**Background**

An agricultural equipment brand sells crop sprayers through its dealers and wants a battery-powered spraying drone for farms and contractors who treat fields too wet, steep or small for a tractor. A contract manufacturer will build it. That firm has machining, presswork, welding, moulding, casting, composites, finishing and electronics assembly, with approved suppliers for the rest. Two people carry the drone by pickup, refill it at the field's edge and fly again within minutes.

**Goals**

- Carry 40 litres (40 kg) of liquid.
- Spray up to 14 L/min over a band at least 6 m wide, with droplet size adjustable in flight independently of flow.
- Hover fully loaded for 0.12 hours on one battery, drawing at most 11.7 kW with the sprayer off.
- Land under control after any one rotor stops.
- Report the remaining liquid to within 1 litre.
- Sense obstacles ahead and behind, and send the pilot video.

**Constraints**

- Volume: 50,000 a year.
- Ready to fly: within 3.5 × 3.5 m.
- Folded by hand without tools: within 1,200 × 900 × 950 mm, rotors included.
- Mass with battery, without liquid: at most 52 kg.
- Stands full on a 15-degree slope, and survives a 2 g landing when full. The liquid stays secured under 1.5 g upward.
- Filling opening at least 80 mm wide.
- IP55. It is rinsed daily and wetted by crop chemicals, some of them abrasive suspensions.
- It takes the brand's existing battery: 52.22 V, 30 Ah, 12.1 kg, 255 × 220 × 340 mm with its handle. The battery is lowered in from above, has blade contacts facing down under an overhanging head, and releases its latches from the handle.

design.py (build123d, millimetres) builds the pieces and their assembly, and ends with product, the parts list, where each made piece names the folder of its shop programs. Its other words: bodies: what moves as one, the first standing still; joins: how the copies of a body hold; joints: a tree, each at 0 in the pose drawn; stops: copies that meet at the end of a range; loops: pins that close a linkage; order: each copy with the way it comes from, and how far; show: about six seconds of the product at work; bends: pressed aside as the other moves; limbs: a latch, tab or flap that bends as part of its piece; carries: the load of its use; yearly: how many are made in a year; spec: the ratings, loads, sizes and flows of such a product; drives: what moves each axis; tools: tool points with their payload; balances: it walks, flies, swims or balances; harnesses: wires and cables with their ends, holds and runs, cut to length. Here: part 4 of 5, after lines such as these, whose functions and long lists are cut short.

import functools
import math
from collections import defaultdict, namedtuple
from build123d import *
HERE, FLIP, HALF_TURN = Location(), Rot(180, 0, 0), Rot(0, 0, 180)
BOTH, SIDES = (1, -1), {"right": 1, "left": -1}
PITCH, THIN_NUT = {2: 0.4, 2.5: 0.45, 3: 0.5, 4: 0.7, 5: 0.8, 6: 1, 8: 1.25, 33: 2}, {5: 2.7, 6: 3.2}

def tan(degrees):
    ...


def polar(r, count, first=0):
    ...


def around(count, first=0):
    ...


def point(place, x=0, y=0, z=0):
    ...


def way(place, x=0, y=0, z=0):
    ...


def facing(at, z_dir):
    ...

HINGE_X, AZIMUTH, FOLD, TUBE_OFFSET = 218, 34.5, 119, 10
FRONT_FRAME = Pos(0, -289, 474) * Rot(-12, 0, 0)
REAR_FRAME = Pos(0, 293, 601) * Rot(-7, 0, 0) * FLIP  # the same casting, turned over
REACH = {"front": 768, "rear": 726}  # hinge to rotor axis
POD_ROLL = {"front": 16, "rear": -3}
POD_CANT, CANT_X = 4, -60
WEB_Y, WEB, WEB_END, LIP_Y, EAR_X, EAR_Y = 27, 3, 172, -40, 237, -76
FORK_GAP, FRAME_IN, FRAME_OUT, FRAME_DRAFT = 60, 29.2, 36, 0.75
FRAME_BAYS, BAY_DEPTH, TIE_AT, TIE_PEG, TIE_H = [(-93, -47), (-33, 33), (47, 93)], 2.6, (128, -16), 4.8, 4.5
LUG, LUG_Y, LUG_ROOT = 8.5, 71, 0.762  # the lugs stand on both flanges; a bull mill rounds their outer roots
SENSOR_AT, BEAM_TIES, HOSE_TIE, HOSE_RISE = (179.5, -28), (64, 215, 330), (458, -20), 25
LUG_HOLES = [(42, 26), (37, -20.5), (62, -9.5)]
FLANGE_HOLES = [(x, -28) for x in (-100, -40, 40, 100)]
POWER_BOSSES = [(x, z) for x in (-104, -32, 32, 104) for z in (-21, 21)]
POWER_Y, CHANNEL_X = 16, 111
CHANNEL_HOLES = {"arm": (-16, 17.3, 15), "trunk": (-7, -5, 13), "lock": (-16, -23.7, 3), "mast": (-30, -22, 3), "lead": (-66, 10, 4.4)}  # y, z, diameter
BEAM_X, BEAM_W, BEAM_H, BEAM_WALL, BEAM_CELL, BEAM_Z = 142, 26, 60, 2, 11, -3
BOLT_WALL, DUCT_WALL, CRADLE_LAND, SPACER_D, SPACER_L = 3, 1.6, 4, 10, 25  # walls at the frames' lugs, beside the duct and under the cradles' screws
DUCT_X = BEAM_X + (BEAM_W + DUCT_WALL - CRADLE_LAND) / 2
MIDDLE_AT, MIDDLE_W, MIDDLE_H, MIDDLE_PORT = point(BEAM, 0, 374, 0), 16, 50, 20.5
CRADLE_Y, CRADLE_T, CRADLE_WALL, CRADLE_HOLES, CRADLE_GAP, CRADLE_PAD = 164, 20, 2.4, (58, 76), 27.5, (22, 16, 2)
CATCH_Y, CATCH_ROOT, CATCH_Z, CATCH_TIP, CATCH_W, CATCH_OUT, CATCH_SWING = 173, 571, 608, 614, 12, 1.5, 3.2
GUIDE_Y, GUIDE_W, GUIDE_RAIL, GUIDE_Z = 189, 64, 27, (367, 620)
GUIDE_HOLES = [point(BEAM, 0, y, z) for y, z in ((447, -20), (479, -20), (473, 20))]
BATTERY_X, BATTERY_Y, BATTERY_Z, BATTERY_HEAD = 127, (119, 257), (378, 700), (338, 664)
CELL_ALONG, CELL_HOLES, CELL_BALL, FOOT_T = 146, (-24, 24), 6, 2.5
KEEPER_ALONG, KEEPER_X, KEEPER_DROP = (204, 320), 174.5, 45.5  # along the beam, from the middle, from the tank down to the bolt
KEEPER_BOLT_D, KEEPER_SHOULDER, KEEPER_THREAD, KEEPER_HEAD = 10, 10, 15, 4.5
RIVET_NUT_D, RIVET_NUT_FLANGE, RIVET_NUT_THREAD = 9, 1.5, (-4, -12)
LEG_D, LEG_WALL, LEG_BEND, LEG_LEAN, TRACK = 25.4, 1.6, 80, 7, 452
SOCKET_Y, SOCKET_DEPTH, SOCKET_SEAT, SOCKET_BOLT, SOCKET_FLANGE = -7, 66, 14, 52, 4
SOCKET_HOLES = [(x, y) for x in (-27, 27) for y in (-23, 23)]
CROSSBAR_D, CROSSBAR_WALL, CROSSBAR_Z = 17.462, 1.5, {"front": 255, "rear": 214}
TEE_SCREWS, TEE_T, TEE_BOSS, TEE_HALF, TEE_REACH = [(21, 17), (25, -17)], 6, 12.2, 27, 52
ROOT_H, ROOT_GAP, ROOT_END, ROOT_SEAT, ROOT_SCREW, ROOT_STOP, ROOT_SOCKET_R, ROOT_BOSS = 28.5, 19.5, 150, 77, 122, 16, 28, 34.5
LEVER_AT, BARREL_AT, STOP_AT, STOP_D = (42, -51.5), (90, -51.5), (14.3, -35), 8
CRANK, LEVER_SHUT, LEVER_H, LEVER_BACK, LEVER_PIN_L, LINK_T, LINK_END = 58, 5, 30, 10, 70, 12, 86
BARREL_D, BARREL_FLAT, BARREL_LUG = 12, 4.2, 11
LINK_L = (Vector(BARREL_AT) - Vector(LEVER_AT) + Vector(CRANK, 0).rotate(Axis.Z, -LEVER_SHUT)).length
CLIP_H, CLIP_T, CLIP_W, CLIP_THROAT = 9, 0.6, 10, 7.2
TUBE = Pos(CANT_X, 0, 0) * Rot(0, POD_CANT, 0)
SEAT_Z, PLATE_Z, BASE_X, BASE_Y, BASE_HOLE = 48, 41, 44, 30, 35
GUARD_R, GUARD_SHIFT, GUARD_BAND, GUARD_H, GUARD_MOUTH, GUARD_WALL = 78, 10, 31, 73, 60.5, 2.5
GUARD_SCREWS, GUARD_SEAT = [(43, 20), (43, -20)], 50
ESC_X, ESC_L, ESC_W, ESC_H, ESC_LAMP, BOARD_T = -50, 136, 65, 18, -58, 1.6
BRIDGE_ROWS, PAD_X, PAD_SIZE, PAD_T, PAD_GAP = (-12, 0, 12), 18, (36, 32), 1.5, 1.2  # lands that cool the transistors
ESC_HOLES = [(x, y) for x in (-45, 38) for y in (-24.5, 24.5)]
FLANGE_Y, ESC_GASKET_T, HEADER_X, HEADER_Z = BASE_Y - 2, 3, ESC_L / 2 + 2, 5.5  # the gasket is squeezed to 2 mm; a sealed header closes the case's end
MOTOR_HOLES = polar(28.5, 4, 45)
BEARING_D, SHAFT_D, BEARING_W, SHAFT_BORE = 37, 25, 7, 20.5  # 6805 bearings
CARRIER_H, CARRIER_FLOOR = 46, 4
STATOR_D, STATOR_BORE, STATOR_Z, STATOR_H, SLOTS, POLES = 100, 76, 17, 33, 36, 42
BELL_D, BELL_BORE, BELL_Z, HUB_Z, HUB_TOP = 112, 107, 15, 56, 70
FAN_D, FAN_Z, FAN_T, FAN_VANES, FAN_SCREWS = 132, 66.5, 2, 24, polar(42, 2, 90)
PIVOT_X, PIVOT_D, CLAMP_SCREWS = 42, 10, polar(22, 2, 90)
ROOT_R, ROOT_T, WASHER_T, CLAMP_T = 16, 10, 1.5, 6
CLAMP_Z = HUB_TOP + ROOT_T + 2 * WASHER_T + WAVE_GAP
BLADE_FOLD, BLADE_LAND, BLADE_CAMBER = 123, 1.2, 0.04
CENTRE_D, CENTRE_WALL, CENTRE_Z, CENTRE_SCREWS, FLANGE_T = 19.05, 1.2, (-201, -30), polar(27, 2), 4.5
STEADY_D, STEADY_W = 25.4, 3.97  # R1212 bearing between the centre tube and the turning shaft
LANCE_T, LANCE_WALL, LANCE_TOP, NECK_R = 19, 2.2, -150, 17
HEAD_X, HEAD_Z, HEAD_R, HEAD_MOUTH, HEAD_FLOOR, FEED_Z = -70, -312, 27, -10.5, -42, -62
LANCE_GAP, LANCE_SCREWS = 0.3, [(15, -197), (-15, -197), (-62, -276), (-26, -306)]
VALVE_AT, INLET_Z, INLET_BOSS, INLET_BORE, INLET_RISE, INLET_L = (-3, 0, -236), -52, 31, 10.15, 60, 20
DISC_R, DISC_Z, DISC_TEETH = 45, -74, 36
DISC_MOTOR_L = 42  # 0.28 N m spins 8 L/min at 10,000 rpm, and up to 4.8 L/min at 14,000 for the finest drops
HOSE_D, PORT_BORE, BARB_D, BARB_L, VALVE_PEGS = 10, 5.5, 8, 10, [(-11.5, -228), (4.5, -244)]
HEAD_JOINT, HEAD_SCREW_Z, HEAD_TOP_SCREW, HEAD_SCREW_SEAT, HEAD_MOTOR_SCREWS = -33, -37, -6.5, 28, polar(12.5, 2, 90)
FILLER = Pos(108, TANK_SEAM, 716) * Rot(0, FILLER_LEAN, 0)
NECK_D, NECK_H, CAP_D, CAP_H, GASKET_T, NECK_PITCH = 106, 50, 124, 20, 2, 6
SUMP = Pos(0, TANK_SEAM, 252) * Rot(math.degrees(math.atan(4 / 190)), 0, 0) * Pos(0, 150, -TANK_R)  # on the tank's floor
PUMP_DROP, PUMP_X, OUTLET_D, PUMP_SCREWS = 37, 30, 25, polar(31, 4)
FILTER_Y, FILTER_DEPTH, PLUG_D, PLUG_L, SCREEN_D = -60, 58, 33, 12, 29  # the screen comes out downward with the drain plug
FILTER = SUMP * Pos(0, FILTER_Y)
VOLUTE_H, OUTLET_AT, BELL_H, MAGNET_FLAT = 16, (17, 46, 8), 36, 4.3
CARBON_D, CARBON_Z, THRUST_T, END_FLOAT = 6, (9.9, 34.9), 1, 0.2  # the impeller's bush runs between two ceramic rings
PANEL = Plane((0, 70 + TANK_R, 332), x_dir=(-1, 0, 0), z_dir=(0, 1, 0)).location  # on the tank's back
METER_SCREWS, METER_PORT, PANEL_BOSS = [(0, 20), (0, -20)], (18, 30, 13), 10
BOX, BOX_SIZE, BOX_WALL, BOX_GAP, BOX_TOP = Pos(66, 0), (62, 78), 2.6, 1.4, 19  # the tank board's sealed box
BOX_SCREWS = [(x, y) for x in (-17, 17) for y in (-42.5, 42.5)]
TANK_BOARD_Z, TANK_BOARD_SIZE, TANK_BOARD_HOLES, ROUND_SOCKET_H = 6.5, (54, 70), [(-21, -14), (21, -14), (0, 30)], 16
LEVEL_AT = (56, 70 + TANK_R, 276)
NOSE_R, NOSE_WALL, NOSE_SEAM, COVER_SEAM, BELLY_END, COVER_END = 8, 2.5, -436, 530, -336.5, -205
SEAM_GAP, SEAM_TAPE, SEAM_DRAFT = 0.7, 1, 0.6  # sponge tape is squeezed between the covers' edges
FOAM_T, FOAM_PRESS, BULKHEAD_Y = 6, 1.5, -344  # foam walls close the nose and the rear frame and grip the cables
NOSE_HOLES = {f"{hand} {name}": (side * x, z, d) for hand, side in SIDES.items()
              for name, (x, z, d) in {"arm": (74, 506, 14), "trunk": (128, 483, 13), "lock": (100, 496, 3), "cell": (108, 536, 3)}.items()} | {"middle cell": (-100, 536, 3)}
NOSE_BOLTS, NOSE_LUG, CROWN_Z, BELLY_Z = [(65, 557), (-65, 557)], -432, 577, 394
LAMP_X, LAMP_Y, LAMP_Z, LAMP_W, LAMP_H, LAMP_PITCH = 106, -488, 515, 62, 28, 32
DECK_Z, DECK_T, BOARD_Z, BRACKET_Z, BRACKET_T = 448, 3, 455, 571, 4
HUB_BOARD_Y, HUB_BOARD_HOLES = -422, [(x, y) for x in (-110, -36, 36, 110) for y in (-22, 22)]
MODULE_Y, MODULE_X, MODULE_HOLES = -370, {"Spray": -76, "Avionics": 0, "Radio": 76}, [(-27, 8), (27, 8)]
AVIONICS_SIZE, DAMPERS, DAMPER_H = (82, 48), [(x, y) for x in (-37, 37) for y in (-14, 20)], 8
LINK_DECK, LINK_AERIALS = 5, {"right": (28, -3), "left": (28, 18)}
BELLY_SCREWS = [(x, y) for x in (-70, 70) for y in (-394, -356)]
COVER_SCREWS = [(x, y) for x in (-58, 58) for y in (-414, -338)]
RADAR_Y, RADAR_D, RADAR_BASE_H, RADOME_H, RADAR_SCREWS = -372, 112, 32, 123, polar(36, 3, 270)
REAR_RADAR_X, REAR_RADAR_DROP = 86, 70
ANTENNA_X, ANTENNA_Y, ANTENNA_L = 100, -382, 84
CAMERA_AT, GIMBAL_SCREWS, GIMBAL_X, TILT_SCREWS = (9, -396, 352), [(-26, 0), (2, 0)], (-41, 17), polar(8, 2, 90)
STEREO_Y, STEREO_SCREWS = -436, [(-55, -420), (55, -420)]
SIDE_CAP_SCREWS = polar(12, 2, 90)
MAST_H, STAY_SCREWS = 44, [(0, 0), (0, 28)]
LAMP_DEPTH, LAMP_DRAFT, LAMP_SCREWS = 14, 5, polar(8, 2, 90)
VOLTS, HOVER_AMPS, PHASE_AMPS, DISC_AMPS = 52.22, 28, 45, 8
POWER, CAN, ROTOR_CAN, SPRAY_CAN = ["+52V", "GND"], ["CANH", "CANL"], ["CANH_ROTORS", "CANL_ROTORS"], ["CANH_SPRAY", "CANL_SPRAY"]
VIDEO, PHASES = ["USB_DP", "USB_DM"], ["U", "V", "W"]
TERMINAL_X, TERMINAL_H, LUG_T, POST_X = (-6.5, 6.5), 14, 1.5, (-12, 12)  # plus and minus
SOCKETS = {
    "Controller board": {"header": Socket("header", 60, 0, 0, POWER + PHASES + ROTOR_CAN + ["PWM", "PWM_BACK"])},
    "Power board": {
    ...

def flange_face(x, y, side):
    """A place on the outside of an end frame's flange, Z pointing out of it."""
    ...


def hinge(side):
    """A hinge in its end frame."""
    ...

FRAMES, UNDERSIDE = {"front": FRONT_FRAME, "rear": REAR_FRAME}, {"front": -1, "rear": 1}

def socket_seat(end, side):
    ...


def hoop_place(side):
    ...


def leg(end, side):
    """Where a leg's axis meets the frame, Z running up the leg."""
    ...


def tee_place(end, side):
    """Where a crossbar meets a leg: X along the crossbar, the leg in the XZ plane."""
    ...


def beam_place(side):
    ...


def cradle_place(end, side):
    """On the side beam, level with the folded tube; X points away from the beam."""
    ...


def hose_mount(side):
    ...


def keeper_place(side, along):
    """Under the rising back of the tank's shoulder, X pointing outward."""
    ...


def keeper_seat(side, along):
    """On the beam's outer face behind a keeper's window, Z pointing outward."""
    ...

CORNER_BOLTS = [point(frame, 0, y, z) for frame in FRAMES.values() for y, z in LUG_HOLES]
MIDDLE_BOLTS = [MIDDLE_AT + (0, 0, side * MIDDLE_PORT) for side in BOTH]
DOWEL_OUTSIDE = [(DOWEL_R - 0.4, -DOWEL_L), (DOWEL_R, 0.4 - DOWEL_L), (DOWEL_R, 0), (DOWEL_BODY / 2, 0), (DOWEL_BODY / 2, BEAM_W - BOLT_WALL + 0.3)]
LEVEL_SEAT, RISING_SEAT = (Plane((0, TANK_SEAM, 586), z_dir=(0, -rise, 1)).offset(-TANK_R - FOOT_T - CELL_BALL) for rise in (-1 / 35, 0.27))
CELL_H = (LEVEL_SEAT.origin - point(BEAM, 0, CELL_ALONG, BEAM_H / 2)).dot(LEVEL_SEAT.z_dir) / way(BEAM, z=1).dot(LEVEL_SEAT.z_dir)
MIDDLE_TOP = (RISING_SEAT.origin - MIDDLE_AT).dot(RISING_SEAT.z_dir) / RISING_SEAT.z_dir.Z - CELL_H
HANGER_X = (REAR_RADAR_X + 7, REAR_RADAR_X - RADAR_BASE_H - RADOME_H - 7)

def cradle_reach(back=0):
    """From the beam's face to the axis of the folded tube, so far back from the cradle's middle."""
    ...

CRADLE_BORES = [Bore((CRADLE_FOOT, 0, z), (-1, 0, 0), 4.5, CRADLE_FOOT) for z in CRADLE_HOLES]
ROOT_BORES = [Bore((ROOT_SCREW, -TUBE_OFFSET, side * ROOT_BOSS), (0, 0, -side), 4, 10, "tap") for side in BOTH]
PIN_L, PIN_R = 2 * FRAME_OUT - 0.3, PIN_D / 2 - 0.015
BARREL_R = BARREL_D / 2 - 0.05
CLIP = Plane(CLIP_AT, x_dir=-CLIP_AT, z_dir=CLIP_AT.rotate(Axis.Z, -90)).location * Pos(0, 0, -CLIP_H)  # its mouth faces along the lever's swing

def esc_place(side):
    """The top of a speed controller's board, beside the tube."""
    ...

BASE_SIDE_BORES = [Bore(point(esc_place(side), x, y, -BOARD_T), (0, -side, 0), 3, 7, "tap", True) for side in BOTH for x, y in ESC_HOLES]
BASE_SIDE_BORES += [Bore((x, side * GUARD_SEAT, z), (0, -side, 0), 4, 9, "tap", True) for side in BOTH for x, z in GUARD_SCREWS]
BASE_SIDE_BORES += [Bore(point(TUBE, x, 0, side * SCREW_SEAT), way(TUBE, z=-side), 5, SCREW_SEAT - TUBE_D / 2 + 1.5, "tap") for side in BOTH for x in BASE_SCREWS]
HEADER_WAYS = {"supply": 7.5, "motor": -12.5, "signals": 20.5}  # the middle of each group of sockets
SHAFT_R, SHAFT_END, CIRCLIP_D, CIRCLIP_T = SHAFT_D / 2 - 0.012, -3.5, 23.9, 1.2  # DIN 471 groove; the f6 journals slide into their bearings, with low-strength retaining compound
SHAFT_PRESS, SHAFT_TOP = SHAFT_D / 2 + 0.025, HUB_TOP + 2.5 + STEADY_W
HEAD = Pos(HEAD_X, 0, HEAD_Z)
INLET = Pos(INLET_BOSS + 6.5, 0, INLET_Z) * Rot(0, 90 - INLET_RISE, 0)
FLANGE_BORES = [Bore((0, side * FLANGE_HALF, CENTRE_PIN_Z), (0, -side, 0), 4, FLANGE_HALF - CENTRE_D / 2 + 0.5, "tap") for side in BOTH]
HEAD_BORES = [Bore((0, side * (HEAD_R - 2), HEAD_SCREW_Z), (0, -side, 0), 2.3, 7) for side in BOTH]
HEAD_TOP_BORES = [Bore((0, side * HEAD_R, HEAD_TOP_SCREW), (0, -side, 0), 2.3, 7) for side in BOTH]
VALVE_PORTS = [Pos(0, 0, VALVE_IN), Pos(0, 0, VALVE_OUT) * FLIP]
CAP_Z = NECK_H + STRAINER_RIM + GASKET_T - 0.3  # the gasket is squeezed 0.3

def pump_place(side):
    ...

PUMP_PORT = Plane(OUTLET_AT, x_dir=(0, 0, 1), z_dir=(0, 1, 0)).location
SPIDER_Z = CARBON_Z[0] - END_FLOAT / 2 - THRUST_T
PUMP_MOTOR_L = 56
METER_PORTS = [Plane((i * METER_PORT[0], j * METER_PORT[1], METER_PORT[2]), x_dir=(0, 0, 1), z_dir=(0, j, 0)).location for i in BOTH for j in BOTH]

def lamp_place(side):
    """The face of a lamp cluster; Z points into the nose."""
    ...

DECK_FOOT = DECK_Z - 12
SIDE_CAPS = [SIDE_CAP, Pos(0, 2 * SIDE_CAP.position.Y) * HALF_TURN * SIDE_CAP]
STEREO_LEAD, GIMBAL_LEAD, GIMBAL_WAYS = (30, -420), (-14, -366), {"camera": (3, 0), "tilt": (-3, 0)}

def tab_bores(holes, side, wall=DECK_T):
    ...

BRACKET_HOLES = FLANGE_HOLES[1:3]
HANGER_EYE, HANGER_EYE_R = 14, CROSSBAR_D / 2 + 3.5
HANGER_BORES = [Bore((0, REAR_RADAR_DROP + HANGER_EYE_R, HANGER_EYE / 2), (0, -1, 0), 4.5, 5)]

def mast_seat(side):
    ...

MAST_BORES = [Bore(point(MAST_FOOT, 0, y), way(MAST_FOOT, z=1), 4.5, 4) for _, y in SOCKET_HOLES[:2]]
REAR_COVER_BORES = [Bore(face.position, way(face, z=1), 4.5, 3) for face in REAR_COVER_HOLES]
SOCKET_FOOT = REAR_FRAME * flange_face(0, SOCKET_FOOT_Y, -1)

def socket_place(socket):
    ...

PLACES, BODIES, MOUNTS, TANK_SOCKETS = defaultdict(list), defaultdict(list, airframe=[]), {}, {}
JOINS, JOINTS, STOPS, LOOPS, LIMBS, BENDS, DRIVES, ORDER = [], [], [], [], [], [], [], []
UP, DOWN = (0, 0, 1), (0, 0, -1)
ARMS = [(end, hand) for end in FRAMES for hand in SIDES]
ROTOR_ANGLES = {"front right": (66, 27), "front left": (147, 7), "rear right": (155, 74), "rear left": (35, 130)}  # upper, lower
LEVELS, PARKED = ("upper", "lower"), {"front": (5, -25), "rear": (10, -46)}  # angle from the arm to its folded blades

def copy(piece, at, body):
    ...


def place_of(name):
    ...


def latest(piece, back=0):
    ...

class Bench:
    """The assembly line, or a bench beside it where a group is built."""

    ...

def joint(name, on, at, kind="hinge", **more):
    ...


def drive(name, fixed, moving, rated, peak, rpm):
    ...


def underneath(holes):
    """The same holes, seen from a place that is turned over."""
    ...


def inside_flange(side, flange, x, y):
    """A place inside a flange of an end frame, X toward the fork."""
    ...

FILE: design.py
def build_frame(line):
    line.put("End frame", FRONT_FRAME)
    for hand, side in SIDES.items():
        line.put(f"{hand.title()} beam", beam_place(side), (side, 0, 0))
    line.put("Middle beam", Pos(MIDDLE_AT), travel=80)
    line.put("End frame", REAR_FRAME, (0, -1, 0), 70)
    for side in BOTH:
        for at, (y, _) in zip(CORNER_BOLTS, 2 * LUG_HOLES):
            seat = facing(at + (side * (BEAM_X + BOLT_WALL), 0, 0), (side, 0, 0))
            inside = seat * FLIP * Pos(0, 0, BOLT_WALL + LUG - (y - WEB_Y - 8) * tan(1))  # the heads lie here, as nuts would touch the battery
            line.put("Beam dowel", seat, travel=40)
            line.put("Pin washer", inside, travel=15)
            line.screw("Screw M6x45", inside * Pos(0, 0, 1.6))
            line.put("Flange nut", seat * Pos(0, 0, DOWEL_OUTSIDE[-1][1]), travel=15)
        for at in MIDDLE_BOLTS:
            seat = facing(at + (side * (BEAM_X + BOLT_WALL + SPACER_L), 0, 0), (side, 0, 0))
            line.put("Beam spacer", seat, travel=30)
            line.screw("Screw M5x35", seat)
    for hand, side in SIDES.items():
        for along in KEEPER_ALONG:
            line.put("Rivet nut", keeper_seat(side, along), travel=20, joins=[(f"{hand.title()} beam-1", "stake")])
    for at in [beam_place(side) * Pos(0, CELL_ALONG, BEAM_H / 2) for side in BOTH] + [Pos(MIDDLE_AT + (0, 0, MIDDLE_TOP)) * Rot(0, 0, -90)]:
        line.put("Load cell", at)
        line.screw("Tapping screw 4.2x9.5", at * Pos(0, 0, 4), [(0, y) for y in CELL_HOLES])
    for hand, side in SIDES.items():
        line.put(f"{hand.title()} battery guide", come=(-side, 0, 0))
        for at in GUIDE_HOLES:
            line.screw("Tapping screw 4.2x9.5", facing(at + (side * (BEAM_X - 3), 0, 0), (-side, 0, 0)), sunk=30)
    for k, (end, frame) in enumerate(FRAMES.items(), 1):
        for side in BOTH:
            for flange in BOTH:
                at = frame * inside_flange(side, flange, *TIE_AT)
                MOUNTS[side, end, flange] = line.put("Tie mount", at, joins=[(f"End frame-{k}", "press")], path=[way(at, z=1) * 8, way(frame, y=-1) * 90])
            outside = frame * flange_face(side * SENSOR_AT[0], SENSOR_AT[1], -1)
            at = outside * FLIP * Rot(0, 0, 90 + 90 * side) * Pos(0, 0, FRAME_OUT - FRAME_IN - 2 * (WEB_Y - SENSOR_AT[1] - 5) * tan(FRAME_DRAFT))
            line.put("Lock sensor", at, path=[way(at, z=1) * 8, way(frame, y=-1) * 90])
            line.screw("Screw M3x10", outside)
            line.put("Duct grommet", frame * Pos(side * DUCT_X, WEB_Y, BEAM_Z) * Rot(90, 0, 0), travel=110, joins=[(f"End frame-{k}", "snap")])
    for hand, side in SIDES.items():
        places = {y: beam_place(side) * Pos(0, y, BEAM_H / 2) * Rot(0, 0, 90) for y in (BEAM_TIES if hand == "left" else BEAM_TIES[:1])}
        for key, at in (places | {"hose": hose_mount(side)}).items():
            MOUNTS[side, key] = line.put("Tie mount", at, travel=10, joins=[(f"{hand.title()} beam-1", "press")])


def build_radar(end, at):
    bench = Bench(f"{end} radar")
    base = bench.put("Radar base", at)
    bench.put("Radar scanner", at * Pos(0, 0, 3))
    if end == "front":
        bench.put("Radar bracket", come=DOWN)
    else:
        bench.put("Radar hanger", at * Rot(0, 180, 0))
    bench.screw("Screw M4x12", at * FLIP * Pos(0, 0, BRACKET_T if end == "front" else 3), underneath(RADAR_SCREWS))
    bench.put(f"{end.title()} radome", at * Pos(0, 0, RADAR_BASE_H), travel=120, joins=[(base, "glue")])
    return bench


FRONT_RADAR = Pos(0, RADAR_Y, BRACKET_Z)
REAR_RADAR = Plane((HANGER_X[0] - HANGER_EYE / 2, tee_place("rear", 1).position.Y, CROSSBAR_Z["rear"] - REAR_RADAR_DROP), x_dir=(0, -1, 0), z_dir=(-1, 0, 0)).location


def build_landing_gear(line):
    for hand, side in SIDES.items():
        bench = Bench(f"{hand} skid")
        bench.put("Landing hoop", hoop_place(side))
        for end in FRAMES:
            bench.put(f"{hand.title()} {end} socket", leg(end, side), travel=70)
            bolt = leg(end, side) * Pos(0, 0, -SOCKET_BOLT)
            bench.screw("Screw M4x40", bolt * Rot(0, 90 * side, 0) * Pos(0, 0, 16.4))
            bench.put("Lock nut M4", bolt * Rot(0, -90 * side, 0) * Pos(0, 0, 16.4), travel=15)
        line.take(bench, DOWN)
        for end in FRAMES:
            line.screw("Cap screw M4x10", socket_seat(end, side) * Pos(0, 0, SOCKET_FLANGE), SOCKET_HOLES)
    for end in FRAMES:
        tees = [tee_place(end, side) for side in BOTH]
        bar = Pos(0, tees[0].position.Y, CROSSBAR_Z[end])
        grips = [[(f"Landing hoop-{k}", "clamp"), (f"{end.title()} crossbar-1", "clamp")] for k in (1, 2)]
        for piece, come, at, grip in zip(("Tee body", "Tee cap"), BOTH, tees, grips):
            line.put(piece, at, (0, come, 0), 30, joins=grip)
        if end == "front":
            line.put("Front crossbar", bar, way(tees[1], y=1), 30)
        else:
            bench = build_radar("rear", REAR_RADAR)
            stay = REAR_RADAR * Pos(0, 0, RADAR_BASE_H + RADOME_H)
            bench.put("Radar stay", stay)
            bench.screw("Tapping screw 2.9x9.5", stay * Pos(0, 0, 3), STAY_SCREWS)
            bench.put("Rear crossbar", bar, (1, 0, 0), 320)
            for at in (stay, REAR_RADAR * Rot(0, 180, 0)):
                bench.screw_into("Tapping screw 4.2x9.5", at, HANGER_BORES)
            line.take(bench, way(tees[1], y=1), 120)
        for piece, come, at, grip in zip(("Tee cap", "Tee body"), BOTH[::-1], tees, grips):
            line.put(piece, at, (0, come, 0), 30, joins=grip)
            line.screw("Tapping screw 4.2x16", at * Rot(90, 0, 0) * Pos(0, 0, TEE_T), TEE_SCREWS)


POWER_BOARD = REAR_FRAME * Pos(0, POWER_Y, 0) * Rot(90, 0, 0)
HUB_BOARD = Pos(0, HUB_BOARD_Y, BOARD_Z)
MODULES = {name: Pos(x, MODULE_Y, BOARD_Z) for name, x in MODULE_X.items()}
BULKHEAD = Pos(0, BULKHEAD_Y + FOAM_T) * Rot(90, 0, 0)


def terminals(board, at):
    """The trunks' terminals: right plus and minus, left plus and minus."""
    return [("Trunk terminal", at * socket_place(SOCKETS[board][f"{hand} trunk"]) * Pos(x, 0, BOARD_T)) for hand in SIDES for x in TERMINAL_X]


def build_supply(line):
    line.solder("power board", "Power board", POWER_BOARD, terminals("Power board", POWER_BOARD) + [("Battery socket", HERE)], 70)
    line.screw("Screw M3x8", POWER_BOARD * Pos(0, 0, BOARD_T), POWER_BOSSES)
    line.screw("Screw M4x10", SOCKET_FOOT * Pos(0, 0, 4), [(x, 0) for x, _ in BRACKET_HOLES])
    for side in BOTH:
        at = Pos(mast_seat(side).position)
        line.put("Mast liner", mast_seat(side), travel=15, joins=[("End frame-2", "press")])
        mast = line.put("Antenna mast", at)
        line.screw_through("Cap screw M4x10", at, MAST_BORES, 4)
        line.put("Positioning antenna", at * Pos(0, 0, MAST_H + 0.1), joins=[(mast, "glue")])


def build_nose(line):
    bench = Bench("nose deck")
    bench.put("Nose deck")
    bench.solder("distribution board", "Distribution board", HUB_BOARD, terminals("Distribution board", HUB_BOARD))
    bench.screw("Screw M3x8", HUB_BOARD * Pos(0, 0, BOARD_T), HUB_BOARD_HOLES)
    bench.solder("radio", "Radio board", MODULES["Radio"], [("Link module", MODULES["Radio"] * Pos(0, 0, BOARD_T))])
    bench.screw("Screw M3x12", MODULES["Radio"] * Pos(0, 0, BOARD_T + LINK_DECK), MODULE_HOLES)
    avionics, sprung = Bench("avionics"), MODULES["Avionics"] * Pos(0, 0, DAMPER_H)
    for where, board, at in ((bench, "Spray board", MODULES["Spray"]), (avionics, "Avionics board", sprung)):
        where.put(board, at)
        where.put("Module lid", at * Pos(0, 0, BOARD_T))
        where.screw("Screw M3x10", at * Pos(0, 0, BOARD_T + 3), MODULE_HOLES)
    for x, y in MODULE_HOLES:
        avionics.put("Lock nut M3", sprung * Pos(x, y) * FLIP, travel=12)
    for x, y in DAMPERS:
        bench.put("Board damper", MODULES["Avionics"] * Pos(x, y), travel=15)
    bench.take(avionics)
    bench.screw("Screw M3x5", sprung * Pos(0, 0, BOARD_T), DAMPERS)
    line.take(bench, DOWN, 40)
    line.screw_through("Screw M4x10", HERE, tab_bores(FLANGE_HOLES, -1), DECK_T)
    for at in PLACES["Trunk terminal"]:
        line.screw("Screw M5x10", at * Pos(0, 0, TERMINAL_H + LUG_T))
    line.put("Upper bulkhead", BULKHEAD, (0, 1, 0), 60, joins=[("Nose deck-1", "glue")])
    line.take(build_radar("front", FRONT_RADAR))
    line.screw_through("Screw M4x10", HERE, tab_bores(BRACKET_HOLES, 1), BRACKET_T)
    line.put("Radar seal", FRONT_RADAR, travel=170, joins=[("Radar bracket-1", "glue")])


TILT_MOTOR = Pos(CAMERA_AT) * Pos(GIMBAL_X[0], 0, 0) * Rot(0, 90, 0)


def build_belly(line):
    gimbal = Bench("gimbal")
    tilt = joint("camera tilt", "airframe", TILT_MOTOR, range=[0, 90])
    drive(tilt, copy("Tilt motor", TILT_MOTOR, "airframe"), copy("Tilt rotor", TILT_MOTOR, tilt), 0.03, 0.06, 15)
    gimbal.step(DRIVES[-1]["by"], UP, 0)
    gimbal.put("Pilot camera", Pos(CAMERA_AT), (1, 0, 0), 20, tilt, [("Tilt rotor-1", "glue")])
    gimbal.put("Camera yoke", Pos(CAMERA_AT))
    gimbal.screw("Screw M3x8", TILT_MOTOR * FLIP * Pos(0, 0, 3.05), polar(8, 2))
    bench = Bench("belly")
    cover = bench.put("Belly cover")
    bench.put("Lower bulkhead", BULKHEAD, (0, 1, 0), 40, joins=[(cover, "glue")])
    bench.put("Gimbal grommet", Pos(*GIMBAL_LEAD, BELLY_Z), DOWN, 15, joins=[(cover, "snap")])
    for turn in (HERE, Rot(0, 180, 0)):
        bench.put("Seam seal", Pos(0, 0, COVER_SEAM + SEAM_TAPE / 2) * turn, way(turn, z=1), 10, joins=[(cover, "glue")])
    floor = Pos(0, 0, BELLY_Z + NOSE_WALL)
    bench.put("Stereo module", come=DOWN)
    bench.screw("Screw M3x8", floor, STEREO_SCREWS)
    bench.take(gimbal, DOWN)
    bench.screw("Tapping screw 2.9x9.5", floor * Pos(*CAMERA_AT[:2]), GIMBAL_SCREWS)
    for side, cap in zip(BOTH, SIDE_CAPS):
        bench.put("Rod antenna", Pos(side * ANTENNA_X, ANTENNA_Y, BELLY_Z), DOWN, 20)
        bench.put("Thin nut M6", floor * Pos(side * ANTENNA_X, ANTENNA_Y), travel=20)
        bench.put("Side cap", cap)
        bench.screw("Tapping screw 2.9x9.5", cap * FLIP * Pos(0, 0, NOSE_WALL), SIDE_CAP_SCREWS)
    line.take(bench, path=[(0, 0, -20), (0, -140, 0)])
    line.screw("Screw M4x10", Pos(0, 0, DECK_FOOT - NOSE_WALL) * FLIP, underneath(BELLY_SCREWS))


def build_motor(arm, level, seat, angle, hand):
    """One motor on its seat, with fan, clamp and a pair of blades."""
    spun = seat * Rot(0, 0, angle)
    rotor = joint(f"{arm.name[:-4]} {level} rotor", arm.body, seat)
    bench = Bench(f"{rotor[:-6]} stator", arm.body)
    carrier = bench.put("Stator carrier", seat)
    stator = bench.put("Stator", seat, joins=[(carrier, "glue")])
    for z, come in ((0, -1), (CARRIER_H - BEARING_W, 1)):
        rings = [copy("Bearing outer ring", seat * Pos(0, 0, z), arm.body), copy("Bearing inner ring", seat * Pos(0, 0, z), rotor)]
        bench.step(rings, way(seat, z=come), 15)
        JOINS.append([rings[0], carrier, "press"])
    arm.take(bench, way(seat, z=1), 20)
    arm.screw("Cap screw M5x10", seat * Pos(0, 0, CARRIER_FLOOR), MOTOR_HOLES)

    bench = Bench(rotor, rotor)
    hub = bench.put("Rotor hub", spun)
    bench.put("Motor shaft", spun, travel=80, joins=[(hub, "press")] + [(latest("Bearing inner ring", k), "glue") for k in (0, 1)])
    drive(rotor, stator, bench.put("Magnet ring", spun, DOWN, 70, joins=[(hub, "glue")]), 15, 18, 2500)
    bench.put("Fan cover", spun, travel=20)
    bench.screw("Screw M3x8", spun * Pos(0, 0, FAN_Z + FAN_T), FAN_SCREWS)
    arm.take(bench, way(seat, z=1), 65)
    arm.put("Circlip", spun * Pos(0, 0, -CIRCLIP_T), body=rotor, path=[way(seat, z=-1) * 30, way(seat, y=1) * 70])

    pivots = [spun * turn * Pos(PIVOT_X, 0, HUB_TOP) for turn in around(2)]
    for k, pivot in enumerate(pivots, 1):
        name = f"{rotor[:-6]} blade {k}"
        arm.put("Blade washer", pivot, travel=10, body=rotor)
        root = pivot * Pos(0, 0, WASHER_T + ROOT_T / 2)
        blade = arm.put(f"{hand} blade", root * (FLIP if level == "lower" else HERE), (1, 0, 0), 60, name)
        washer = arm.put("Blade washer", root * Pos(0, 0, ROOT_T / 2), travel=10, body=rotor)
        arm.put("Wave washer", root * Pos(0, 0, ROOT_T / 2 + WASHER_T), travel=10, body=rotor)
        joint(name, rotor, root, range=[-BLADE_FOLD, BLADE_FOLD], holds_by=[washer, blade])
        STOPS.extend({"joint": name, "at": end * BLADE_FOLD, "between": [blade, latest("Blade clamp", -1)]} for end in BOTH)
    arm.put("Blade clamp", spun, travel=25, body=rotor)
    top = spun * Pos(0, 0, CLAMP_Z + CLAMP_T)
    arm.screw("Screw M5x35", top, CLAMP_SCREWS, rotor)
    arm.step([copy("Blade bolt", top * Pos(x, y), rotor) for x, y in polar(PIVOT_X, 2)], way(top, z=1), 40)


def build_atomizer(name, arm, head):
    bench = Bench(f"{name} head", arm.body)
    disc = joint(f"{name} atomizer", arm.body, head)
    bench.put("Atomizer housing", head)
    drive(disc, copy("Atomizer motor", head * Pos(0, 0, HEAD_FLOOR + 2.5), arm.body), copy("Atomizer shaft", head, disc), 0.28, 0.4, 14000)
    bench.step(DRIVES[-1]["by"], way(head, z=1), 100)
    bench.screw("Screw M3x8", head * Pos(0, 0, HEAD_FLOOR) * FLIP, HEAD_MOTOR_SCREWS)
    bench.put("Head seal", head * Pos(0, 0, HEAD_FLOOR - 1), DOWN, 60)
    bench.put("Feed cap", head, DOWN, 60)
    bench.screw_into("Tapping screw 2.9x9.5", head, HEAD_BORES, HEAD_SCREW_SEAT - HEAD_R + 2)
    elbow = bench.put("Hose elbow", head, (1, 0, 0), 30, joins=[(latest("Feed cap"), "glue")])
    bench.put("Hose clip", head * INLET * Pos(0, 0, INLET_L), travel=15, joins=[(elbow, "clamp")])
    upper = bench.put("Upper disc", head, DOWN, 30, disc)
    bench.put("Lower disc", head, DOWN, 30, disc, [(upper, "weld")])
    bench.put("Lock nut M5", head * Pos(0, 0, DISC_Z) * FLIP, UP, 20, disc)
    return bench


def build_lance(name, arm, pod):
    arm.put("Centre flange", pod, path=[way(pod, z=1) * 6, way(pod, y=1) * 90])
    arm.screw("Cap screw M4x10", pod * Pos(0, 0, FLANGE_T - PLATE_Z), CENTRE_SCREWS, sunk=2 * SEAT_Z)
    steady = pod * FLIP * Pos(0, 0, SEAT_Z + SHAFT_TOP - STEADY_W)
    rings = [copy("Steady outer ring", steady, f"rear {name} lower rotor"), copy("Steady inner ring", steady, arm.body)]
    arm.step(rings, way(steady, z=1), 30)
    JOINS.append([rings[0], latest("Motor shaft"), "press"])
    centre = Bench(f"{name} centre", arm.body)
    tube = centre.put("Centre tube", pod, joins=[(rings[1], "glue")])
    for z, turn in zip(CENTRE_Z, (FLIP, HERE)):
        centre.put("Tube liner", pod * Pos(0, 0, z) * turn, travel=15, joins=[(tube, "press")])
    bench = Bench(f"{name} lance", arm.body)
    body = bench.put("Lance body", pod, joins=[(tube, "clamp")])
    valve = bench.put("Solenoid valve", pod * Pos(VALVE_AT), (0, -1, 0), 30)
    for port in VALVE_PORTS:
        at = pod * Pos(VALVE_AT) * port
        bench.put("Hose clip", at, joins=[(valve, "clamp")], path=[way(at, z=1) * BARB_L, way(pod, y=-1) * 40])
    bench.take(centre, way(pod, y=-1), 30)
    bench.take(build_atomizer(name, arm, pod * HEAD), way(pod, y=-1), 60)
    bench.put("Lance lid", pod, (0, -1, 0), joins=[(tube, "clamp")])
    bench.screw("Tapping screw 2.9x32", pod * Rot(90, 0, 0) * Pos(0, 0, LANCE_T), LANCE_SCREWS)
    bench.screw_into("Tapping screw 2.9x9.5", pod * HEAD, HEAD_TOP_BORES, 4)
    bench.put("Lance collar", pod * Pos(0, 0, LANCE_TOP), travel=150, joins=[(body, "snap"), (latest("Lance lid"), "snap")])
    arm.take(bench, way(pod, z=-1), 130)
    arm.screw_into("Screw M4x10", pod, FLANGE_BORES)


def lever_swing():
    """How far the lever turns from locked to the folded arm."""
    reach = Vector(BARREL_AT).rotate(Axis.Z, FOLD) - Vector(LEVER_AT)
    knee = math.acos((reach.length ** 2 + CRANK ** 2 - LINK_L ** 2) / (2 * reach.length * CRANK))
    return math.floor(10 * (180 + math.degrees(math.atan2(reach.Y, reach.X) - knee) + LEVER_SHUT)) / 10


def build_lock(line, name, at, **more):
    lever_at = at * Pos(*LEVER_AT) * Rot(0, 0, -LEVER_SHUT)
    eye = point(lever_at, -CRANK)
    link_at = Plane(eye, x_dir=point(at, *BARREL_AT) - eye, z_dir=way(at, z=1)).location
    barrel_at = Pos(point(at, *BARREL_AT) - eye) * link_at
    lock, pull = f"{name} lock", f"{name} link"
    line.put("Lock barrel", barrel_at, travel=40, body=pull)
    bench = Bench(lock, lock)
    lever = bench.put("Lock lever", lever_at)
    BENDS.append([bench.put("Lever clip", lever_at * CLIP, travel=20), latest("Stop pin")])
    bench.screw("Screw M3x5", lever_at * CLIP * Pos(0, 0, CLIP_T))
    bushed = Bench(pull, pull)
    link = bushed.put("Lock link", link_at)
    bushed.put("Link bush", link_at, travel=20, joins=[(link, "press")])
    bench.take(bushed, way(link_at, y=-1), 30)
    bench.put("Link pin", lever_at * Pos(-CRANK, 0, 11), travel=50)
    bench.put("Link clip", lever_at * Pos(-CRANK, 0, -11.92), (-1, 0, 0), 30)
    line.take(bench, way(lever_at, y=-1), 80)
    # The screw passes freely through the barrel and sets the lock's preload to 1.2 kN; one nut locks it in the link, the other on the barrel.
    for x in (LINK_END, LINK_L - BARREL_R - THIN_NUT[5]):
        line.put("Thin nut M5", link_at * Pos(x, 0) * Rot(0, 90, 0) * Rot(0, 0, 30), way(Rot(0, 0, -30), y=-1), 40, pull)
    line.screw("Cap screw M5x35", barrel_at * Pos(BARREL_FLAT, 0) * Rot(0, 90, 0), body=pull)
    face = FRAME_OUT - (WEB_Y - point(hinge(1), *LEVER_AT).Y - 6.5) * tan(FRAME_DRAFT)
    upright = at * Pos(*LEVER_AT) * (HERE if way(at, z=1).Z > 0 else FLIP)
    line.put("Lever pin", upright * Pos(0, 0, face), travel=90)
    line.put("Lock nut M6", upright * FLIP * Pos(0, 0, LEVER_PIN_L - face), travel=15)
    joint(lock, "airframe", lever_at, range=[0, lever_swing()], **more)
    joint(pull, lock, link_at)
    LOOPS.append({"between": [pull, f"{name} arm"], "at": barrel_at.position, "axis": way(at, z=1)})
    STOPS.append({"joint": lock, "at": 0, "between": [lever, latest("Stop pin")]})


def hinge_place(end, side):
    return FRAMES[end] * hinge(side)


def tube_place(end, side):
    """On the tube's axis beside the hinge pin, Z up."""
    at = hinge_place(end, side) * Pos(0, -TUBE_OFFSET)
    return at if way(at, z=1).Z > 0 else at * FLIP


def pod_place(end, side):
    return tube_place(end, side) * Pos(REACH[end] + CANT_X, 0) * Rot(side * POD_ROLL[end], 0, 0) * TUBE.inverse()


def sense(end, hand):
    """1 where the arm folds, and its upper rotor turns, anticlockwise from above."""
    return SIDES[hand] * -UNDERSIDE[end]


def parked(end, hand):
    """An arm's rotors and blades as they are set before it folds."""
    pose = {}
    for level, drawn, angle in zip(LEVELS, ROTOR_ANGLES[f"{end} {hand}"], PARKED[end]):
        name = f"{end} {hand} {level}"
        pose |= {f"{name} rotor": (90 + sense(end, hand) * angle - drawn) % 360, f"{name} blade 1": 90, f"{name} blade 2": -90}
    return pose


def build_controller(arm, level, at, base, lens):
    arm.put("Thermal pad", at * Pos(PAD_X, 0, -BOARD_T - PAD_GAP), travel=30, joins=[(base, "glue")])
    arm.put("Controller gasket", at * Pos(0, 0, FLANGE_Y - BASE_Y - BOARD_T), travel=30, joins=[(base, "glue")])
    arm.solder(f"{arm.name} {level} controller", "Controller board", at * Pos(0, 0, -BOARD_T), [("Controller header", at)])
    case = arm.put("Controller case", at, travel=30)
    arm.screw("Sealing screw M3x10", at * Pos(0, 0, 3), ESC_HOLES)
    arm.put(lens, at * Pos(ESC_LAMP, 0, ESC_H), travel=15, joins=[(case, "glue")])

def build_arm(line, end, hand):
    name, side = f"{end} {hand}", SIDES[hand]
    at, pod = hinge_place(end, side), pod_place(end, side)
    arm = Bench(f"{name} arm", joint(f"{name} arm", "airframe", at, range=[-0.2, FOLD]))
    root = arm.put("Arm root", at)
    for turn in (HERE, FLIP):
        arm.put("Hinge bush", at * turn * Pos(0, 0, ROOT_H), travel=15, joins=[(root, "press")])
    tube = arm.put(f"{name.capitalize()} tube", tube_place(end, side), (1, 0, 0), 80, joins=[(root, "glue")])
    arm.screw_into("Screw M4x12", at, ROOT_BORES)
    band = arm.put("Arm band", tube_place(end, side), (1, 0, 0), 560, joins=[(tube, "press")])
    base = arm.put("Motor base", pod, way(TUBE, 1), 80, joins=[(tube, "glue")])
    arm.screw_into("Screw M5x10", pod, BASE_SIDE_BORES[-4:])
    upper, lower = zip(ROTOR_ANGLES[name], ("CCW", "CW")[::sense(end, hand)])
    build_motor(arm, "lower", pod * FLIP * Pos(0, 0, SEAT_Z), *lower)
    if end == "rear":
        build_lance(hand, arm, pod)
    build_motor(arm, "upper", pod * Pos(0, 0, SEAT_Z), *upper)
    for level, face in zip(LEVELS, BOTH):
        build_controller(arm, level, pod * esc_place(face), base, "Red lens" if end == "front" else "Green lens")
    cradle = line.put("Arm cradle", cradle_place(end, side), (1, 0, 0))
    line.screw_into("Screw M4x12", cradle_place(end, side), CRADLE_BORES)
    for jaw in (HERE, FLIP):
        grip = line.put("Cradle pad", cradle_place(end, side) * jaw * Pos(cradle_reach() + 6, 0, -CRADLE_GAP), travel=10, joins=[(cradle, "glue")])
    line.take(arm, way(FRAMES[end], side), 80)
    upright = at if way(at, z=1).Z > 0 else at * FLIP
    line.put("Hinge pin", upright * Pos(0, 0, PIN_L / 2), travel=80)
    line.put("Pin washer", upright * FLIP * Pos(0, 0, PIN_L / 2), travel=10)
    line.screw("Screw M6x12", upright * FLIP * Pos(0, 0, PIN_L / 2 + 1.6))
    line.put("Stop pin", at * Pos(*STOP_AT, -35), way(at.inverse() * upright, z=1), 75, joins=[(f"End frame-{1 + (end == 'rear')}", "press")])
    first = {f"front {hand} lock": lever_swing()} if end == "rear" else {}
    # Spread, the arm is held by the lever past centre and its clip; folded, by the cradle's pads.
    build_lock(line, name, at, holds_by=[grip, band], after=parked("front", hand) | parked("rear", hand) | first)
    STOPS.append({"joint": f"{name} lock", "at": lever_swing(), "between": [root, cradle]})


def build_pump(tank, hand, at):
    bench = Bench(f"{hand} pump drive")
    rotor = joint(f"{hand} pump", "airframe", at)
    bell = at * Pos(0, 0, VOLUTE_H + 3)
    motor = bell * Pos(0, 0, BELL_H)
    drive(rotor, copy("Pump motor", motor, "airframe"), copy("Pump shaft", motor, rotor), 0.15, 0.3, 10000)
    bench.step(DRIVES[-1]["by"], UP, 0)
    bench.put("Pump bell", bell, DOWN, 20)
    bench.screw("Screw M3x8", motor * FLIP * Pos(0, 0, 3), HEAD_MOTOR_SCREWS)
    cup = bench.put("Magnet cup", bell, DOWN, 35, rotor, [(latest("Pump shaft"), "press")])
    shell = bench.put("Pump shell", at * Pos(0, 0, VOLUTE_H), DOWN, 35)
    bench.put("Pump spindle", at * Pos(0, 0, VOLUTE_H + 24.5), DOWN, 35, joins=[(shell, "press")])
    bench.put("Thrust ring", at * Pos(0, 0, CARBON_Z[1] + END_FLOAT / 2), DOWN, 40)
    wet = Bench(f"{hand} impeller", rotor)
    impeller = wet.put("Pump impeller", at)
    wet.put("Impeller bush", at, travel=30, joins=[(impeller, "press")])
    wet.put("Impeller magnet", at, travel=30, joins=[(impeller, "glue"), (cup, "magnet")])
    bench.take(wet, way(at, z=-1), 40)
    bench.put("Thrust ring", at * Pos(0, 0, SPIDER_Z), DOWN, 15)
    bench.put("Volute seal", at * Pos(0, 0, VOLUTE_H - 1.3), DOWN, 20)
    volute = bench.put("Pump volute", at, DOWN, 20)
    bench.put("Ear clamp", at * PUMP_PORT, travel=15, joins=[(volute, "clamp")])
    bench.put("Inlet seal", at * Pos(0, 0, -1.3), DOWN, 10)
    tank.take(bench, way(at, z=1), 15)
    tank.screw("Tapping screw 3.5x32", bell * Pos(0, 0, 3), PUMP_SCREWS, sunk=BELL_H + PUMP_MOTOR_L)


def build_tank(line):
    pumps = Bench("pumps")
    sump = pumps.put("Sump", SUMP)
    for hand, side in SIDES.items():
        build_pump(pumps, hand, SUMP * pump_place(side))
    bench = Bench("tank")
    tank = bench.put("Tank", joins=[(sump, "weld")])
    for k, (cell, seat) in enumerate(zip(PLACES["Load cell"], (LEVEL_SEAT, LEVEL_SEAT, RISING_SEAT)), 1):
        at = Plane(point(cell, z=CELL_H), x_dir=(1, 0, 0), z_dir=seat.z_dir).location * Pos(0, 0, CELL_BALL + FOOT_T) * Rot(0, 0, 90 * (seat is LEVEL_SEAT))
        bench.put("Tank foot", at, DOWN, 15, joins=[(tank, "weld"), (f"Load cell-{k}", "rests")])
    keepers = [(side, along) for side in BOTH for along in KEEPER_ALONG]
    for keeper in keepers:
        bench.put("Tank keeper", keeper_place(*keeper), DOWN, 15, joins=[(tank, "weld")])
    bench.take(pumps, DOWN, 30)
    screen = Bench("screen")
    plug = screen.put("Drain plug", FILTER * Pos(0, 0, -FILTER_DEPTH))
    screen.put("Drain seal", FILTER * Pos(0, 0, -FILTER_DEPTH - 1), travel=25)
    screen.put("Outlet strainer", FILTER, travel=10, joins=[(plug, "press")])
    bench.take(screen, way(FILTER, z=-1), 70)
    bench.put("Equipment plate", PANEL, joins=[(tank, "weld")])
    bush = bench.put("Sensor bush", facing(LEVEL_AT, (0, 1, 0)), joins=[(tank, "snap")])
    bench.put("Level sensor", facing(LEVEL_AT, (0, 1, 0)), joins=[(bush, "press")])
    meter = bench.put("Flow meter", PANEL * Pos(0, 0, PANEL_BOSS))
    for port in METER_PORTS:
        bench.put("Hose clip", place_of(meter) * port, travel=15, joins=[(meter, "clamp")])
    bench.screw("Tapping screw 2.9x13", PANEL * Pos(0, 0, PANEL_BOSS + 5), METER_SCREWS)
    board = PANEL * BOX * Pos(0, 0, TANK_BOARD_Z)
    top = board * Pos(0, 0, BOARD_T)
    bench.solder("tank board", "Tank board", board, [(f"Socket {s.kind}", top * socket_place(s)) for s in SOCKETS["Tank board"].values()])
    TANK_SOCKETS.update(zip(SOCKETS["Tank board"], BODIES["airframe"][-len(SOCKETS["Tank board"]):]))
    bench.screw("Tapping screw 2.9x6.5", top, TANK_BOARD_HOLES)
    bench.put("Box gasket", PANEL * BOX * Pos(0, 0, PANEL_BOSS - BOX_GAP), travel=30)
    bench.put("Box lid", PANEL * BOX, travel=30, joins=[(socket, "press") for socket in TANK_SOCKETS.values()])
    bench.screw("Tapping screw 2.9x9.5", PANEL * BOX * Pos(0, 0, PANEL_BOSS + 2.5), BOX_SCREWS)
    bench.put("Inlet strainer", FILLER * Pos(0, 0, NECK_H + 0.08), travel=90, joins=[(tank, "rests")])
    line.take(bench, path=[(0, 0, 150), (0, -28, 0), (0, 0, 60), (0, -14, 0), (0, 0, 280)])
    for keeper in keepers:
        line.put("Keeper bolt", keeper_seat(*keeper) * Pos(0, 0, RIVET_NUT_FLANGE + KEEPER_SHOULDER), travel=35)
    cap = joint("filler cap", "airframe", FILLER, "screw", pitch=NECK_PITCH, range=[0, 900], comes_out=True)
    bench = Bench(cap, cap)
    bench.put("Tank cap", FILLER * Pos(0, 0, CAP_Z))
    bench.put("Cap gasket", FILLER * Pos(0, 0, CAP_Z - GASKET_T), DOWN, 25, joins=[("Tank cap-1", "press")])
    bench.put("Vent valve", FILLER * Pos(0, 0, CAP_Z), DOWN, 25, joins=[("Tank cap-1", "snap")])
    line.take(bench, way(FILLER, z=1), 30, lead=NECK_PITCH, at=FILLER.position)


def close_up(line):
    for end, hand in ARMS:
        pod, arm = pod_place(end, SIDES[hand]), f"{end} {hand} arm"
        for guard in (pod, pod * FLIP):
            line.put("Motor guard", guard, (0, 1, 0), 80, arm)
            line.screw("Screw M4x10", guard * Rot(-90, 0, 0) * Pos(0, 0, GUARD_SEAT + GUARD_WALL), GUARD_SCREWS, arm)
    for x in (CHANNEL_X, -CHANNEL_X - FOAM_T):
        line.put("Channel seal", REAR_FRAME * Plane.YZ.offset(x).location, (-1, 0, 0), 80, joins=[("End frame-2", "glue")])
    line.put("Rear cover", REAR_FRAME, (0, -1, 0), 70)
    line.screw_through("Screw M4x8", REAR_FRAME, REAR_COVER_BORES, NOSE_WALL)
    line.put("Top cover", path=[(0, 0, 8), (0, 0, 200)])
    line.screw("Screw M4x10", Pos(0, 0, BRACKET_Z + NOSE_WALL), COVER_SCREWS)
    bench = Bench("nose cover")
    cover = bench.put("Nose cover")
    bench.put("Nose seal", come=(0, 1, 0), travel=10, joins=[(cover, "glue")])
    for side in BOTH:
        at = lamp_place(side)
        holder = bench.put("Lamp holder", at, travel=60, joins=[(cover, "glue")])
        for x, y in polar(LAMP_PITCH / 2, 2):
            bench.put("Lamp lens", at * Pos(x, y), DOWN, 20, joins=[(holder, "glue")])
        bench.put("Lamp board", at * Pos(0, 0, LAMP_DEPTH + BOARD_T) * FLIP, DOWN)
        bench.screw("Screw M3x20", at * Pos(0, 0, 0.5) * FLIP, LAMP_SCREWS)
        for x, y in LAMP_SCREWS:
            bench.put("Lock nut M3", at * Pos(x, y, LAMP_DEPTH + BOARD_T), travel=12)
    line.take(bench, path=[(0, -12, 12), (0, -60, 0)])
    line.screw("Screw M4x10", Pos(0, NOSE_LUG - NOSE_WALL, 0) * Rot(90, 0, 0), NOSE_BOLTS)
    for hand, side in SIDES.items():
        inner, outer = sorted(side * (BATTERY_X + x) for x in (-CATCH_OUT, 3.2))
        LIMBS.append({"name": f"{hand} catch", "of": f"{hand.title()} battery guide-1", "at": [side * (BATTERY_X + 1.5), CATCH_Y, CATCH_ROOT], "axis": [0, side, 0],
                      "range": [0, CATCH_SWING], "box": [[inner, CATCH_Y - CATCH_W / 2 - 0.7, CATCH_ROOT + 0.5], [outer, CATCH_Y + CATCH_W / 2 + 0.7, CATCH_TIP + 0.7]]})
    bay = joint("battery", "airframe", Pos(0, GUIDE_Y, BATTERY_Z[0]), "slide", range=[0, 360], comes_out=True, holds_by="hand", after={limb["name"]: CATCH_SWING for limb in LIMBS})
    line.put("Battery", travel=360, body=bay)


LINE = Bench()
build_frame(LINE)
build_landing_gear(LINE)
build_supply(LINE)
build_nose(LINE)
for arm_end, arm_hand in ARMS:
    build_arm(LINE, arm_end, arm_hand)
build_belly(LINE)
build_tank(LINE)
close_up(LINE)


# ---- Wiring and hoses
# 52 V: battery (switch, fuse and protection inside) > power board, 250 A in a full hover and 630 A for the seconds of a pull-up.
#   Each rotor: its own controller, 28 A (77 A at full thrust) through an XT90 and AWG10; the front four by two bolted AWG6 trunks and the distribution board.
#   The rotor feeds have no fuse yet. A blown one would stop a sound rotor, but a short could start a fire, so each needs a slow fuse well above 77 A before flight.
#   Each controller limits and reports its current.
#   Pumps, 3 A each: 8 A fuse, tank lead, tank board. Atomizers, 8 A each: 10 A fuse, rear arm harness.
# 12 V, 1 A, distribution board: flight controller and radio only. The flight controller has a spare feed from the power board, by another plug.
# 12 V, 4 A, distribution board: spray board, front radar, cameras, tilt motor, lamps, each behind its own resettable fuse.
# 12 V, 4 A, power board: rear radar, positioning antennas, valves (switched by the spray board) and the spare feed, fused likewise.
# 12 V, 1 A, tank board: flow meter, level sensor. 3.3 V, on each board: processors, lock sensors, load cells.
# Each rotor's throttle comes by its own opto-coupled PWM line, and by the rotors' own CAN bus (250 kbit/s) if that line fails.
#   The two leave the flight controller by different plugs and reach the tail through different beams.
# A second CAN bus joins battery, radars, antennas, cameras and lock sensors. The wet side has a third, which ends at the spray board.
# Radio and spray board have a serial line each. The rotors are sensorless and have no brakes.
CUT_LENGTHS = {  # free length of each stretch, in the order of the runs; a name without its hand holds for both
    "front arm": [39, 80, 72, 64, 95, 80, 820, 105, 160, 105, 160], "front upper motor": [68], "front lower motor": [68], "front lock sensor": [90, 70, 50],
    "rear arm": [14, 50, 36, 70, 110, 97, 778, 100, 160, 105, 165, 170], "rear upper motor": [68], "rear lower motor": [68], "rear lock sensor": [38, 14, 50],
    "lance": [330, 30, 113], "right trunk": [691, 26, 81, 26, 76, 140, 70], "left trunk": [691, 26, 76, 26, 81, 140, 70, 80, 85],
    "right load cell": [245, 150, 70], "left load cell": [105, 150, 110, 155, 70, 156, 117, 180],
    "spray jumper": [35], "buses jumper": [42], "throttles jumper": [42], "radio jumper": [35], "front radar": [120], "stereo": [115], "camera": [165, 70], "tilt": [165, 60],
    "right aerial": [85], "left aerial": [290], "lamp": [80], "mast": [60, 105], "rear radar": [135, 160, 91, 91, 215], "tank lead": [130, 165, 325],
    "right pump": [320], "left pump": [150], "level sensor": [180], "flow meter": [150],
    "right pump hose": [150], "left pump hose": [108], "arm hose": [320, 842, 262], "lance hose": [75],
}
COLOURS = {"+": "red", "PUMPS": "red", "LANCE": "red", "GND": "black", "CANH": "yellow", "CANL": "green", "V": "blue", "W": "brown", "USB_DM": "green"}
HEAVY_CONTACTS = {"amps": 8.5, "mm2": 0.85}  # the Micro-Fit contacts for AWG18
INLINE_X = 31.5  # the lance's plug lies inside the motor base's outer wall
HARNESSES = []


def colour(net):
    return next((name for start, name in COLOURS.items() if net.startswith(start)), "grey" if net.endswith(("_N", "_L")) else "white")


class Harness:
    def __init__(self, name, after):
        self.ends, self.holds, self.runs, self.wires, self.cables, self.nets = {}, {}, [], [], [], {}
        self.lengths = iter(CUT_LENGTHS.get(name) or CUT_LENGTHS[name.replace("right ", "").replace("left ", "")])
        HARNESSES.append({"name": name, "after": after, "ends": self.ends, "holds": self.holds, "runs": self.runs, "wires": self.wires, "cables": self.cables})

    def plug(self, key, board, socket, number=1, **more):
        sockets = SOCKETS[f"{board} board"]
        self.ends[key] = {"board": f"{board} board-{number}", "ref": f"J{list(sockets).index(socket) + 1}", **more}
        self.nets[key] = sockets[socket].nets
        return key

    def lead(self, key, unit, at, out, by="lead", **more):
        """Where wires or a hose leave a copy, in the copy's own coordinates."""
        place = place_of(unit)
        self.ends[key] = {"on": unit, "by": by, "at": point(place, *at), "out": way(place, *out), **more}
        return key

    def mate(self, key, nets, *socket, **more):
        """A plug in a socket that is a piece of its own."""
        self.nets[key] = nets
        return self.lead(key, *socket, **more)

    def through(self, key, wall, hole):
        """Where a foam wall grips a run."""
        return self.hold(key, point(place_of(wall), *hole[:2], FOAM_T / 2), way(place_of(wall), z=1), by=wall)

    def leave_nose(self, name):
        return self.through(f"{name} bulkhead", "Upper bulkhead-1", NOSE_HOLES[name])

    def leave_tail(self, side, name):
        return self.through(f"{name} seal", f"Channel seal-{(3 - side) // 2}", CHANNEL_HOLES[name])

    def hold(self, key, at, along, **more):
        self.holds[key] = {"at": at, "along": along, **more}
        return key

    def tie(self, key, mount, bundle):
        at = place_of(MOUNTS[mount])
        return self.hold(key, point(at, z=TIE_H + bundle / 2), way(at, 1), tie=MOUNTS[mount])

    def run(self, *stops, **more):
        via = []
        for stop in stops[:-1]:
            via += [stop, next(self.lengths)] if isinstance(stop, str) else [stop]
        self.runs.append({"via": via + [stops[-1]], **more})

    def wire(self, start, end, size, amps, pins=None):
        """pins: {pin at start: pin at end}; all straight through if left out."""
        for a, b in (pins or {k: k for k in range(1, len(self.nets[start]) + 1)}).items():
            net = self.nets[start][a - 1]
            self.wires.append([net, f"{start}.{a}", f"{end}.{b}", f"{size} silicone {colour(net)}", amps])

    def cable(self, start, end, kind, d, amps):
        cores = []
        for pin, (net, other) in enumerate(zip(self.nets[start], self.nets.get(end, self.nets[start])), 1):
            if net:
                cores.append([net if net == other else f"{net}>{other}", str(pin), str(pin), colour(net), amps if colour(net) in ("red", "black", "blue") else 0.02])
        self.cables.append({"kind": f"{len(cores)}x{kind}", "d": d, "from": start, "to": end, "cores": cores})


def tank_plug(h, socket, leaving):
    """An angled, sealed plug on the tank board's box."""
    kind, *_, nets = SOCKETS["Tank board"][socket]
    return h.mate("box", nets, TANK_SOCKETS[socket], (0, 0, ROUND_SOCKET_H), UP, kind, exit=leaving, keyed="numbered sleeve")


def hose(name, after, inlet, outlet, shade="black"):
    h = Harness(name, after)
    h.cables.append({"kind": f"{shade} reinforced silicone hose", "d": HOSE_D, "from": h.lead("in", *inlet, "fitting"), "to": h.lead("out", *outlet, "fitting")})
    return h


def in_frame(end, side, *spots):
    return [point(FRAMES[end], side * x, y, z) for x, y, z in spots]


def within(place, *spots):
    return [point(place, *at) for at in spots]


def leg_tie(h, side, down):
    at = leg("rear", side)
    return h.hold(f"tie {down}", point(at, -side * (LEG_D / 2 + 3.5), 0, -down), way(at, z=1), tie=f"Landing hoop-{(3 - side) // 2}")


def wire_arm(number, end, hand):
    name, side, after = f"{end} {hand}", SIDES[hand], f"Stop pin-{number}"
    pod, board = pod_place(end, side), {"front": "Distribution", "rear": "Power"}[end]
    h = Harness(f"{name} arm", after)
    tie, fork = h.tie("tie", (side, end, 1), 16), h.hold("fork", point(pod * TUBE, -10, 0, -6 * (end == "rear")), way(pod * TUBE, 1))
    if end == "front":
        start = h.hold("nose", (side * 68, -378, 514), (0, 1, -0.2))
        h.run(start, h.leave_nose(f"{hand} arm"), (side * 88, -312, 498), tie, cover="braid")
        ways = {"upper": [(side * 52, -412, 514)], "lower": [(side * 65, -412, 510)], "upper signals": [(side * 78, -420, 504)], "lower signals": [(side * 78, -410, 498)]}
    else:
        start = h.leave_tail(side, "arm")
        h.run(start, tie, cover="braid")
        ways = {key: in_frame(end, side, *spots) for key, spots in {
            "upper signals": [(88, -8, 12), (96, -17, 17)], "lower signals": [(96, -6, 11), (99, -15, 16)], "lance": [(70, -19, 21)],
            "upper": [(56, -44, 0), (76, -46, 2), (96, -26, 12)], "lower": [(68, -36, -2), (82, -36, 0), (98, -20, 12)]}.items()}
    for key, points in ways.items():
        h.run(h.plug(key, board, f"{hand} {key}", keyed="numbered sleeve", **HEAVY_CONTACTS if key == "lance" else {}), *points, start)
    h.run(tie, *in_frame(end, side, (165, -6, 16), (206, -17, 6)), *within(tube_place(end, side), (77, 0, -6), (350, 0, -10)), fork, cover="braid")
    for k, (level, face) in enumerate(zip(LEVELS, BOTH)):
        esc, header = pod * esc_place(face), f"Controller header-{2 * number - 1 + k}"
        mouths = {group: (header, (HEADER_X, y, HEADER_Z), (1, 0, 0)) for group, y in HEADER_WAYS.items()}
        bullets = {"by": "bullet", "row": way(esc, y=1), "pitch": 8, "amps": 100, "mm2": 6}
        supply = h.mate(f"{level} supply", POWER, *mouths["supply"], **bullets)
        h.run(fork, *within(esc, (80, 6, -27), (102, 7, -12), (92, 7.5, 4)), supply)
        h.wire(level, supply, "AWG10", HOVER_AMPS)
        signals = h.mate(f"{level} throttle", h.nets[f"{level} signals"], *mouths["signals"])
        h.run(fork, *within(esc, (76, 13, -36), (104, 19, -36), (118, 21, -16), (108, 20.5, 2)), signals)
        h.cable(f"{level} signals", signals, "0.08 screened twisted-pair cable", 3.2, 0.02)
        motor = Harness(f"{name} {level} motor", after)
        motor.run(motor.mate("controller", PHASES, *mouths["motor"], **bullets), point(pod, -6, face * 42, face * 22),
                  motor.lead("stator", f"Stator-{2 * number - k}", (0, 45, STATOR_Z - 3.5), DOWN, row=way(pod, 1), pitch=5))
        motor.wire("controller", "stator", "AWG10", PHASE_AMPS)
    if end == "rear":
        # The pod is open to rain and spray, so this plug is sealed, with a blank in its spare way. The lance's contacts click in once they are through the centre tube.
        inline = {"on": f"Motor base-{number}", "by": "Deutsch 6", "at": point(pod, INLINE_X), "row": way(pod, z=1)}
        h.ends["pod"] = inline | {"out": way(pod, y=-1), "mates": f"{hand} lance.pod"}
        h.run(fork, *within(pod, (-36, -10, 14), (0, -18, 28), (20, -46, 20), (30, -48, 3)), "pod")
        h.wire("lance", "pod", "AWG18", DISC_AMPS, {1: 1, 2: 2})
        h.wire("lance", "pod", "AWG22", 0.5, {3: 3, 4: 4, 5: 5})
        wire_lance(number - 2, hand, inline | {"out": way(pod, y=1), "mates": f"{name} arm.pod", "fitted_in_place": True}, h.nets["lance"])


def wire_lance(number, hand, inline, nets):
    h, pod = Harness(f"{hand} lance", f"@{hand} head"), pod_place("rear", SIDES[hand])
    h.ends["pod"], h.nets["pod"] = inline, nets
    fork = h.hold("fork", point(pod, -12, 10, -214), way(pod, -1, 0, -0.5))
    h.run("pod", *within(pod, (30, 46, 6), (22, 38, 26), (12, 14, 16), (3.4, 4.2, -40), (3.4, 4.2, -120), (3.4, 4.2, -198)), fork, cover="tape")
    h.run(fork, point(pod, -24, 4, -222), h.lead("valve", f"Solenoid valve-{number}", (-24, 0, 3), UP))
    h.run(fork, *within(pod, (-28, 13.4, -240), (-42, 8, -275)), h.lead("atomizer", f"Atomizer motor-{number}", (10, 0, DISC_MOTOR_L), UP))
    h.wire("pod", "atomizer", "AWG18", DISC_AMPS, {1: 1, 2: 2})
    h.wire("pod", "atomizer", "AWG22", 0.02, {3: 3})
    h.wire("pod", "valve", "AWG22", 0.5, {4: 1, 5: 2})
